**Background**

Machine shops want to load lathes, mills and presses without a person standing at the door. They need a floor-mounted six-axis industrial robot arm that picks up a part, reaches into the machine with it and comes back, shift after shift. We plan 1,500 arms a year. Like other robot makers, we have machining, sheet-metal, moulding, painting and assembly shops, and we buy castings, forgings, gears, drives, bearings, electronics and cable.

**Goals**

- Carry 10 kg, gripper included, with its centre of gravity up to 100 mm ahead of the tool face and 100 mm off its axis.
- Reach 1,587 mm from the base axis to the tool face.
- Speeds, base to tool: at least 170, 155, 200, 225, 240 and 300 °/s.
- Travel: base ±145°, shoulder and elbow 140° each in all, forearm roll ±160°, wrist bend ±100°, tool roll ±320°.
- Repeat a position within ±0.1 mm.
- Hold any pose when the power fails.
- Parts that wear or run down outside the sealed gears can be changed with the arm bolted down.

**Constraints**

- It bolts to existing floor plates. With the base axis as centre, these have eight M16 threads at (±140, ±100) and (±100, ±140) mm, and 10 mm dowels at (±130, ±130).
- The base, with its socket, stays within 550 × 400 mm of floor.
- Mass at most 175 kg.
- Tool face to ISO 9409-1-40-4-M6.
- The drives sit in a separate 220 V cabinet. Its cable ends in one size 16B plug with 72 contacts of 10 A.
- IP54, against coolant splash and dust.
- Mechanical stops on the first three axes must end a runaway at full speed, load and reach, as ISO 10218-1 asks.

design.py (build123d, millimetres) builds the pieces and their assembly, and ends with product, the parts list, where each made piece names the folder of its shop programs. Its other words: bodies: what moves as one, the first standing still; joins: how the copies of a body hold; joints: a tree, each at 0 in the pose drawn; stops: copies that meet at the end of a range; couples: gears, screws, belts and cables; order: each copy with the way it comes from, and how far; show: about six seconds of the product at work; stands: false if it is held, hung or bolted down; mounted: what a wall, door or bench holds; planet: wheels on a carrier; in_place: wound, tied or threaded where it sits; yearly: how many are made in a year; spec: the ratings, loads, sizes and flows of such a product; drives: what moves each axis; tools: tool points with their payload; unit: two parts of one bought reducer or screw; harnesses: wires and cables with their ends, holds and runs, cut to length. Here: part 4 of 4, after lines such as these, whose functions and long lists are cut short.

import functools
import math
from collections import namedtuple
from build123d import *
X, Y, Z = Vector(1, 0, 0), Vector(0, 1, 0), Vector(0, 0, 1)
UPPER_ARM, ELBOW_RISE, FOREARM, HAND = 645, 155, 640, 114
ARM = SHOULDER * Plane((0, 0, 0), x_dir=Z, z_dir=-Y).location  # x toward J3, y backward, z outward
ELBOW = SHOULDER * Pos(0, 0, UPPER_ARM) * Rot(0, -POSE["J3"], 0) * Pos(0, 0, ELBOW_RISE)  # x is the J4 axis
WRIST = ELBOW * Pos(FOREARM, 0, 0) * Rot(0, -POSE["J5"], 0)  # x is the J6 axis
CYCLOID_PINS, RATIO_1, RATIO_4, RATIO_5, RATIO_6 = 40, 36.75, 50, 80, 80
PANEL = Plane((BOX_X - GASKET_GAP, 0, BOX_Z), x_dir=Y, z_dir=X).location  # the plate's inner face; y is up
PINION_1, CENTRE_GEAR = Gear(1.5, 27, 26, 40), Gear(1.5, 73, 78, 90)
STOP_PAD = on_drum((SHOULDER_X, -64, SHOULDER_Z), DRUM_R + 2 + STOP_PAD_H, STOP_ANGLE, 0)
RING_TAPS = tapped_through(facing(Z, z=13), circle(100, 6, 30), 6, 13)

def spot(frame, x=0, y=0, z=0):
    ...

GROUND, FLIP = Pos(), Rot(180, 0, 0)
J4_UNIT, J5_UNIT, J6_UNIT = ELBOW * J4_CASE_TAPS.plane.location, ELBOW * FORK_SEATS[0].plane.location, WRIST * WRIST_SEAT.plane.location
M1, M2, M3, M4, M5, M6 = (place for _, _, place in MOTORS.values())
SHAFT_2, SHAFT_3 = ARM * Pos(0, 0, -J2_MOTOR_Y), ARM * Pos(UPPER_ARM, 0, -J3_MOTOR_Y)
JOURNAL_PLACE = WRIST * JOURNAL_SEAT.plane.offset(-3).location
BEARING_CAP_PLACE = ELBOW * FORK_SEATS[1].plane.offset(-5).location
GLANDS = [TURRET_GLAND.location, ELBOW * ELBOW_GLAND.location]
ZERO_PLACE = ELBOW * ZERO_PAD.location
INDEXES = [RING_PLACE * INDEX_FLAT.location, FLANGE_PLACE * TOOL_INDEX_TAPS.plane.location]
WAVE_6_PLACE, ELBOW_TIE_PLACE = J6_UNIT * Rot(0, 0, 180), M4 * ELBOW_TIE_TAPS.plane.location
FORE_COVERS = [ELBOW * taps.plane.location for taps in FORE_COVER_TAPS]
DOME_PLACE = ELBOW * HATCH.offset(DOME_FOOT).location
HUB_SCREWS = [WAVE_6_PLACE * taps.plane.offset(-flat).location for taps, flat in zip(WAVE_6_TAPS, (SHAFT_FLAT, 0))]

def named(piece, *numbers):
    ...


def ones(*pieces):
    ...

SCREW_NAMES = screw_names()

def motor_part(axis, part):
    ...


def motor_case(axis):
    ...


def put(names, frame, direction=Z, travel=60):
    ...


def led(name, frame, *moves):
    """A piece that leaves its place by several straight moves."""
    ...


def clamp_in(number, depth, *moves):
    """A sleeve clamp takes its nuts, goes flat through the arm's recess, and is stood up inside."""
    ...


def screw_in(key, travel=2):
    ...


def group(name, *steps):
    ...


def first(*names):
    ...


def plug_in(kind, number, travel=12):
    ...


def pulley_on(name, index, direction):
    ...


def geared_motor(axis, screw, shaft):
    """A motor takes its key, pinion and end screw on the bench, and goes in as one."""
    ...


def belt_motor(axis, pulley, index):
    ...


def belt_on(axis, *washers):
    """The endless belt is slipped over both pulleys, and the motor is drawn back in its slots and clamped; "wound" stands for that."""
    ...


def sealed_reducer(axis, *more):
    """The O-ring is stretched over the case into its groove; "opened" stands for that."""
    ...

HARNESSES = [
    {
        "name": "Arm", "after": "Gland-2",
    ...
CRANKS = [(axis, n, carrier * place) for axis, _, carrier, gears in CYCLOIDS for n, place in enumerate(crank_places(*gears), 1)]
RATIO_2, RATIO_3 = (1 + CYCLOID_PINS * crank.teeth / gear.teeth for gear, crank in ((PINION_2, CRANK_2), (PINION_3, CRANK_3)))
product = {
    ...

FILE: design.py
    "couples": [
        {"follows": "J1 input", "drive": "J1", "ratio": -RATIO_1, "between": ones("J1 centre gear", "J1 reducer carrier"), "unit": True},
        {"follows": "J1 rotor", "drive": "J1 input", "ratio": -CENTRE_GEAR.teeth / PINION_1.teeth, "between": ones("J1 pinion", "J1 centre gear")},
        *({"follows": f"{axis} disc {n}", "drive": axis, "ratio": way_round * CYCLOID_PINS, "between": [f"{axis} cycloid disc-{n}", f"{axis} reducer {output}-1"], "unit": True}
          for axis, output, way_round in (("J2", "carrier", 1), ("J3", "case", -1)) for n in (1, 2)),
        *({"follows": f"{axis} crank {n}", "drive": f"{axis} disc 1", "ratio": -1, "between": [f"{axis} crank gear-{n}", f"{axis} cycloid disc-1"], "unit": True} for axis, n, _ in CRANKS),
        {"follows": "J2 rotor", "drive": "J2", "ratio": RATIO_2, "between": ones("J2 pinion", "J2 crank gear"), "planet": True},
        {"follows": "J3 rotor", "drive": "J3", "ratio": -RATIO_3, "between": ones("J3 pinion", "J3 crank gear"), "planet": True},
        {"follows": "J4 input", "drive": "J4", "ratio": RATIO_4 + 1, "between": ones("J4 wave generator", "J4 circular spline"), "unit": True},
        {"follows": "J4 rotor", "drive": "J4 input", "between": ones("Pulley 34", "Pulley 48"), "belt": "J4 belt-1"},
        {"follows": "J5 input", "drive": "J5", "ratio": -RATIO_5, "between": ones("J5 wave generator", "J5 flexspline"), "unit": True},
        {"follows": "J5 rotor", "drive": "J5 input", "between": named("Pulley 30", 1, 2), "belt": "J5 belt-1"},
        {"follows": "J6 rotor", "drive": "J6", "ratio": -RATIO_6, "between": ones("J6 wave generator", "J6 flexspline"), "unit": True},
    ],
    # Motor torque x ratio x efficiency (0.8 cycloidal, 0.72 strain wave), or what the wrist is allowed and the reducer bears at start and stop, if that is less
    # J6's 17 N m is the most that a tool may ask of it; its gear allows 14 as the mean of a cycle. J5's gear bears 44 and 96
    "drives": [{"joint": axis, "by": [motor_part(axis, "stator"), motor_part(axis, "rotor")], "rated": rated, "peak": peak, "speed": speed, "brake": True}
               for axis, rated, peak, speed in (("J1", 380, 1140, 190), ("J2", 410, 1029, 173), ("J3", 155, 412, 223), ("J4", 32.8, 95, 254), ("J5", 32.8, 74, 270), ("J6", 17, 30, 342))],
    "tools": [{"on": "Tool flange-1", "at": spot(WRIST, HAND), "payload_kg": 10}],
    "harnesses": HARNESSES,
    # The reducers' carriers, both faces of the motor adapter, the tool flange, the gland flanges, both caps, the turret cover's two feet, the forearm covers and the floor cover go on with liquid sealant, which is not drawn
    "order": [
        first("Base-1"),
        put("Stop pin-1", GROUND, Z, 130), put("Buffer-1", GROUND, Z, 60), put("J1 seal pipe-1", GROUND, Z, 90),
        group("centre gear", first("J1 centre gear-1"), put(ones("Gear bearing inner", "Gear bearing outer"), GROUND)), sealed_reducer("J1", "@centre gear"),
        group("turret", first("Turret-1"), put("Lip seal 45-1", GROUND, -Z, 70), put("Lip seal 45-2", GROUND, Z, 200), put("Lip seal 32-1", M2),
              put("@J1 reducer", GROUND, -Z, 70), screw_in("J1 case")),
        put("@turret", GROUND, Z, 130), screw_in("J1 carrier"), put("Tube O ring-1", GROUND, -Z, 10), put("J1 cable tube-1", GROUND, -Z, 150), screw_in("J1 tube"),
        put("Base tie bracket-1", GROUND, -Z, 40), screw_in("base tie"), screw_in("earth"), plug_in("Drain", 1), plug_in("Fill", 1, 260), plug_in("Fill", 2, 260),
        led("Turret tie bracket-1", GROUND, (0, 0, 20), (-40, 0, 0), (0, 0, 200)), screw_in("turret tie", 260),
        *geared_motor("J1", "Screw M5x16-1", M1),
        sealed_reducer("J2", *named("J2 crank gear", 1, 2), *named("J2 cycloid disc", 1, 2)), put("@J2 reducer", M2), screw_in("J2 case"),
        *geared_motor("J2", "Screw M5x65-1", SHAFT_2),
        group("arm", first("Upper arm-1"), put(named("Arm stop pin", 1, 2), ARM, -Z, 45), put(named("Arm buffer", 1, 2), ARM, -Z, 40)), put("Stop block-1", STOP_PAD.location, Z, 10), screw_in("stop block"),
        put("Carrier dowel-1", ARM, Z, 15), put("@arm", ARM), put(named("J2 washer plate", 1, 2), ARM), screw_in("J2 carrier"), plug_in("Drain", 2), plug_in("Fill", 3), put("Vent plug-1", ARM), screw_in("arm earth", 70),
        *clamp_in(1, 1, (-70, -6, 0), (0, 0, 50)), *clamp_in(2, 17, (0, 0, 14.5), (0, -28, 0), (80, -2, 0), (0, 0, 50)),
        sealed_reducer("J3", *named("J3 crank gear", 1, 2), *named("J3 cycloid disc", 1, 2)),
        group("elbow", first("Elbow housing-1"), put("Lip seal 32-2", M3), put("@J3 reducer", M3), screw_in("J3 case"), put("Carrier dowel-2", ARM, Z, 15)),
        put("@elbow", ELBOW, Y), put(named("J3 washer plate", 1, 2), ARM), screw_in("J3 carrier"), plug_in("Drain", 3), plug_in("Fill", 4),
        group("J4 reducer", first(*ones("J4 flexspline", "J4 circular spline", "J4 wave generator")), *pulley_on("Pulley 48-1", 1, Z)),
        put("@J4 reducer", ELBOW, X, 80), screw_in("J4 case"),
        belt_motor("J4", "Pulley 34-1", 0), led("@J4 drive", ELBOW, (-18.5, 0, 0), (0, 0, 55), (-220, 0, 0)), *belt_on("J4", *named("Washer M4", 1, 2), *named("Eccentric bush", 1, 2)), screw_in("J4 cams"),
        put("Elbow tie bracket-1", ELBOW_TIE_PLACE, Z, 200), screw_in("elbow tie"),
        *geared_motor("J3", "Screw M5x55-1", SHAFT_3),
        put("J4 ring-1", ELBOW, X), screw_in("J4 ring"), put("Ring dowel-1", ELBOW, X, 10), put("J4 cable tube-1", ELBOW, X, 100), screw_in("J4 tube"), put("Index block-1", INDEXES[0], Z, 10), screw_in("J4 index"),
        put("Forearm-1", ELBOW, X), *(led(name, ELBOW, (30, 0, 0), (0, y, z)) for name, (y, z) in zip(SCREW_NAMES["forearm"], RING_TAPS.points)),
        led("Forearm tie bracket-1", ELBOW, (70, 0, 0), (0, -70, 0)), screw_in("forearm tie"), put("Wrist tie bracket-1", ELBOW, -Y), screw_in("wrist tie"),
        put("Wrist body-1", WRIST, X, 130), put(ones("J5 circular spline", "J5 flexspline", "J5 wave generator"), J5_UNIT), screw_in("J5 case"), screw_in("J5 output"),
        put("Wrist journal-1", JOURNAL_PLACE), screw_in("journal"),
        put(ones("Wrist bearing inner", "Wrist bearing outer"), BEARING_CAP_PLACE), put("Bearing cap-1", BEARING_CAP_PLACE), screw_in("bearing cap"),
        group("J6 drive", first(*motor_case("J6"), motor_part("J6", "rotor")), put("Motor adapter-1", M6, Z, 30), screw_in("J6 motor"), put("J6 wave generator-1", M6, Z, 20),
              *(put(f"Hub screw-{k}", place, Z, 10) for k, place in enumerate(HUB_SCREWS, 1)), put(ones("J6 circular spline", "J6 flexspline"), M6, Z, 20), screw_in("adapter")),
        put("@J6 drive", WRIST, X, 110), screw_in("J6 case"), put("Wrist grommet-1", JOURNAL_PLACE, Z, 30),
        put("Tool flange-1", WRIST, X), screw_in("tool flange"), put("Flange plug-1", WRIST, X, 15), put("Index block-2", INDEXES[1], Z, 10), screw_in("J6 index"),
        *pulley_on("Pulley 30-2", 3, -Z), belt_motor("J5", "Pulley 30-1", 2), put("@J5 drive", M5, Z, 130), *belt_on("J5", *named("Washer M4", 3, 4, 5, 6)),
        put("Zero block-1", ZERO_PLACE, Z, 5), screw_in("J3 zero"),
        put("Gland flange-1", GLANDS[0], Z, 20), screw_in("turret gland"), put("Gland flange-2", GLANDS[1], Z, 20), screw_in("elbow gland"), put("Gland-1", GLANDS[0], Z, 20), put("Gland-2", GLANDS[1], Z, 20),
        *(put(f"Gland insert-{k}", place, Z, 30) for k, place in enumerate(GLANDS, 1)),
        {"put": named("Clamp bush", 1, 2), "in_place": "opened"}, screw_in("sleeve clamps"),  # the clamps lie loose until the harness is in; their long screws then draw them up
        group("panel", first("Connector plate-1"), put(named("Standoff", 1, 2, 3, 4) + named("Stud", 1, 2), PANEL, -Z, 15), put("Socket-1", PANEL, -Z, 20), screw_in("socket"),
              put("Encoder board-1", PANEL, Z, 10), screw_in("board"), put("Battery pack-1", PANEL, Z, 20), put("Battery clip-1", PANEL, Z, 20), put(named("Lock nut", 1, 2), PANEL, Z, 10)),
        put("Plate gasket-1", PANEL, -Z, 10), put(named("Washer M5", 1, 2, 3, 4), PANEL, -Z, 10), put("@panel", PANEL, -Z), screw_in("connector plate"), put("Floor cover-1", GROUND, -Z, 20), screw_in("floor cover"),
        group("hood", first("Turret cover-1"), {"put": named("Seam bead", 1, 2), "in_place": "poured"}),
        put(named("Cheek seal", 1, 2), GROUND, Z, 200), put("@hood", GROUND, Z, 200), screw_in("turret cover"), put("Shoulder cap-1", GROUND, Y), screw_in("shoulder cap"),
        put("Elbow side cap-1", ELBOW, Y, 20), screw_in("side cap"), put("Elbow gasket-1", DOME_PLACE, Z, 20), put("Elbow cover-1", DOME_PLACE), screw_in("elbow cover"),
        put("Forearm cover-1", FORE_COVERS[0]), screw_in("belt cover"), put("Forearm cover-2", FORE_COVERS[1]), screw_in("cable cover"),
    ],
    "show": [
        {"move": {"J1": -45, "J2": -70, "J3": 55, "J4": 0, "J5": 17, "J6": 90}, "seconds": 1.3},
        {"move": {"J1": -45, "J2": -35, "J3": 62, "J4": 0, "J5": -25, "J6": 90}, "seconds": 0.8},
        {"move": {"J1": 60, "J2": -62, "J3": 95, "J4": 90, "J5": 110, "J6": -180}, "seconds": 1.6},
        {"move": {"J1": 60, "J2": -25, "J3": 60, "J4": -60, "J5": 40, "J6": 0}, "seconds": 1.1},
        {"move": {"J1": 0, "J2": 0, "J3": 0, "J4": 0, "J5": 0, "J6": 0}, "seconds": 1.2},
    ],
    "stands": False,  # it is bolted down
    "mounted": ["Base-1"],
    "spec": {"grams": 152000, "volts": 220, "ip": 54, "mates": [["Tool flange-1", "PCD 40"]]},
}
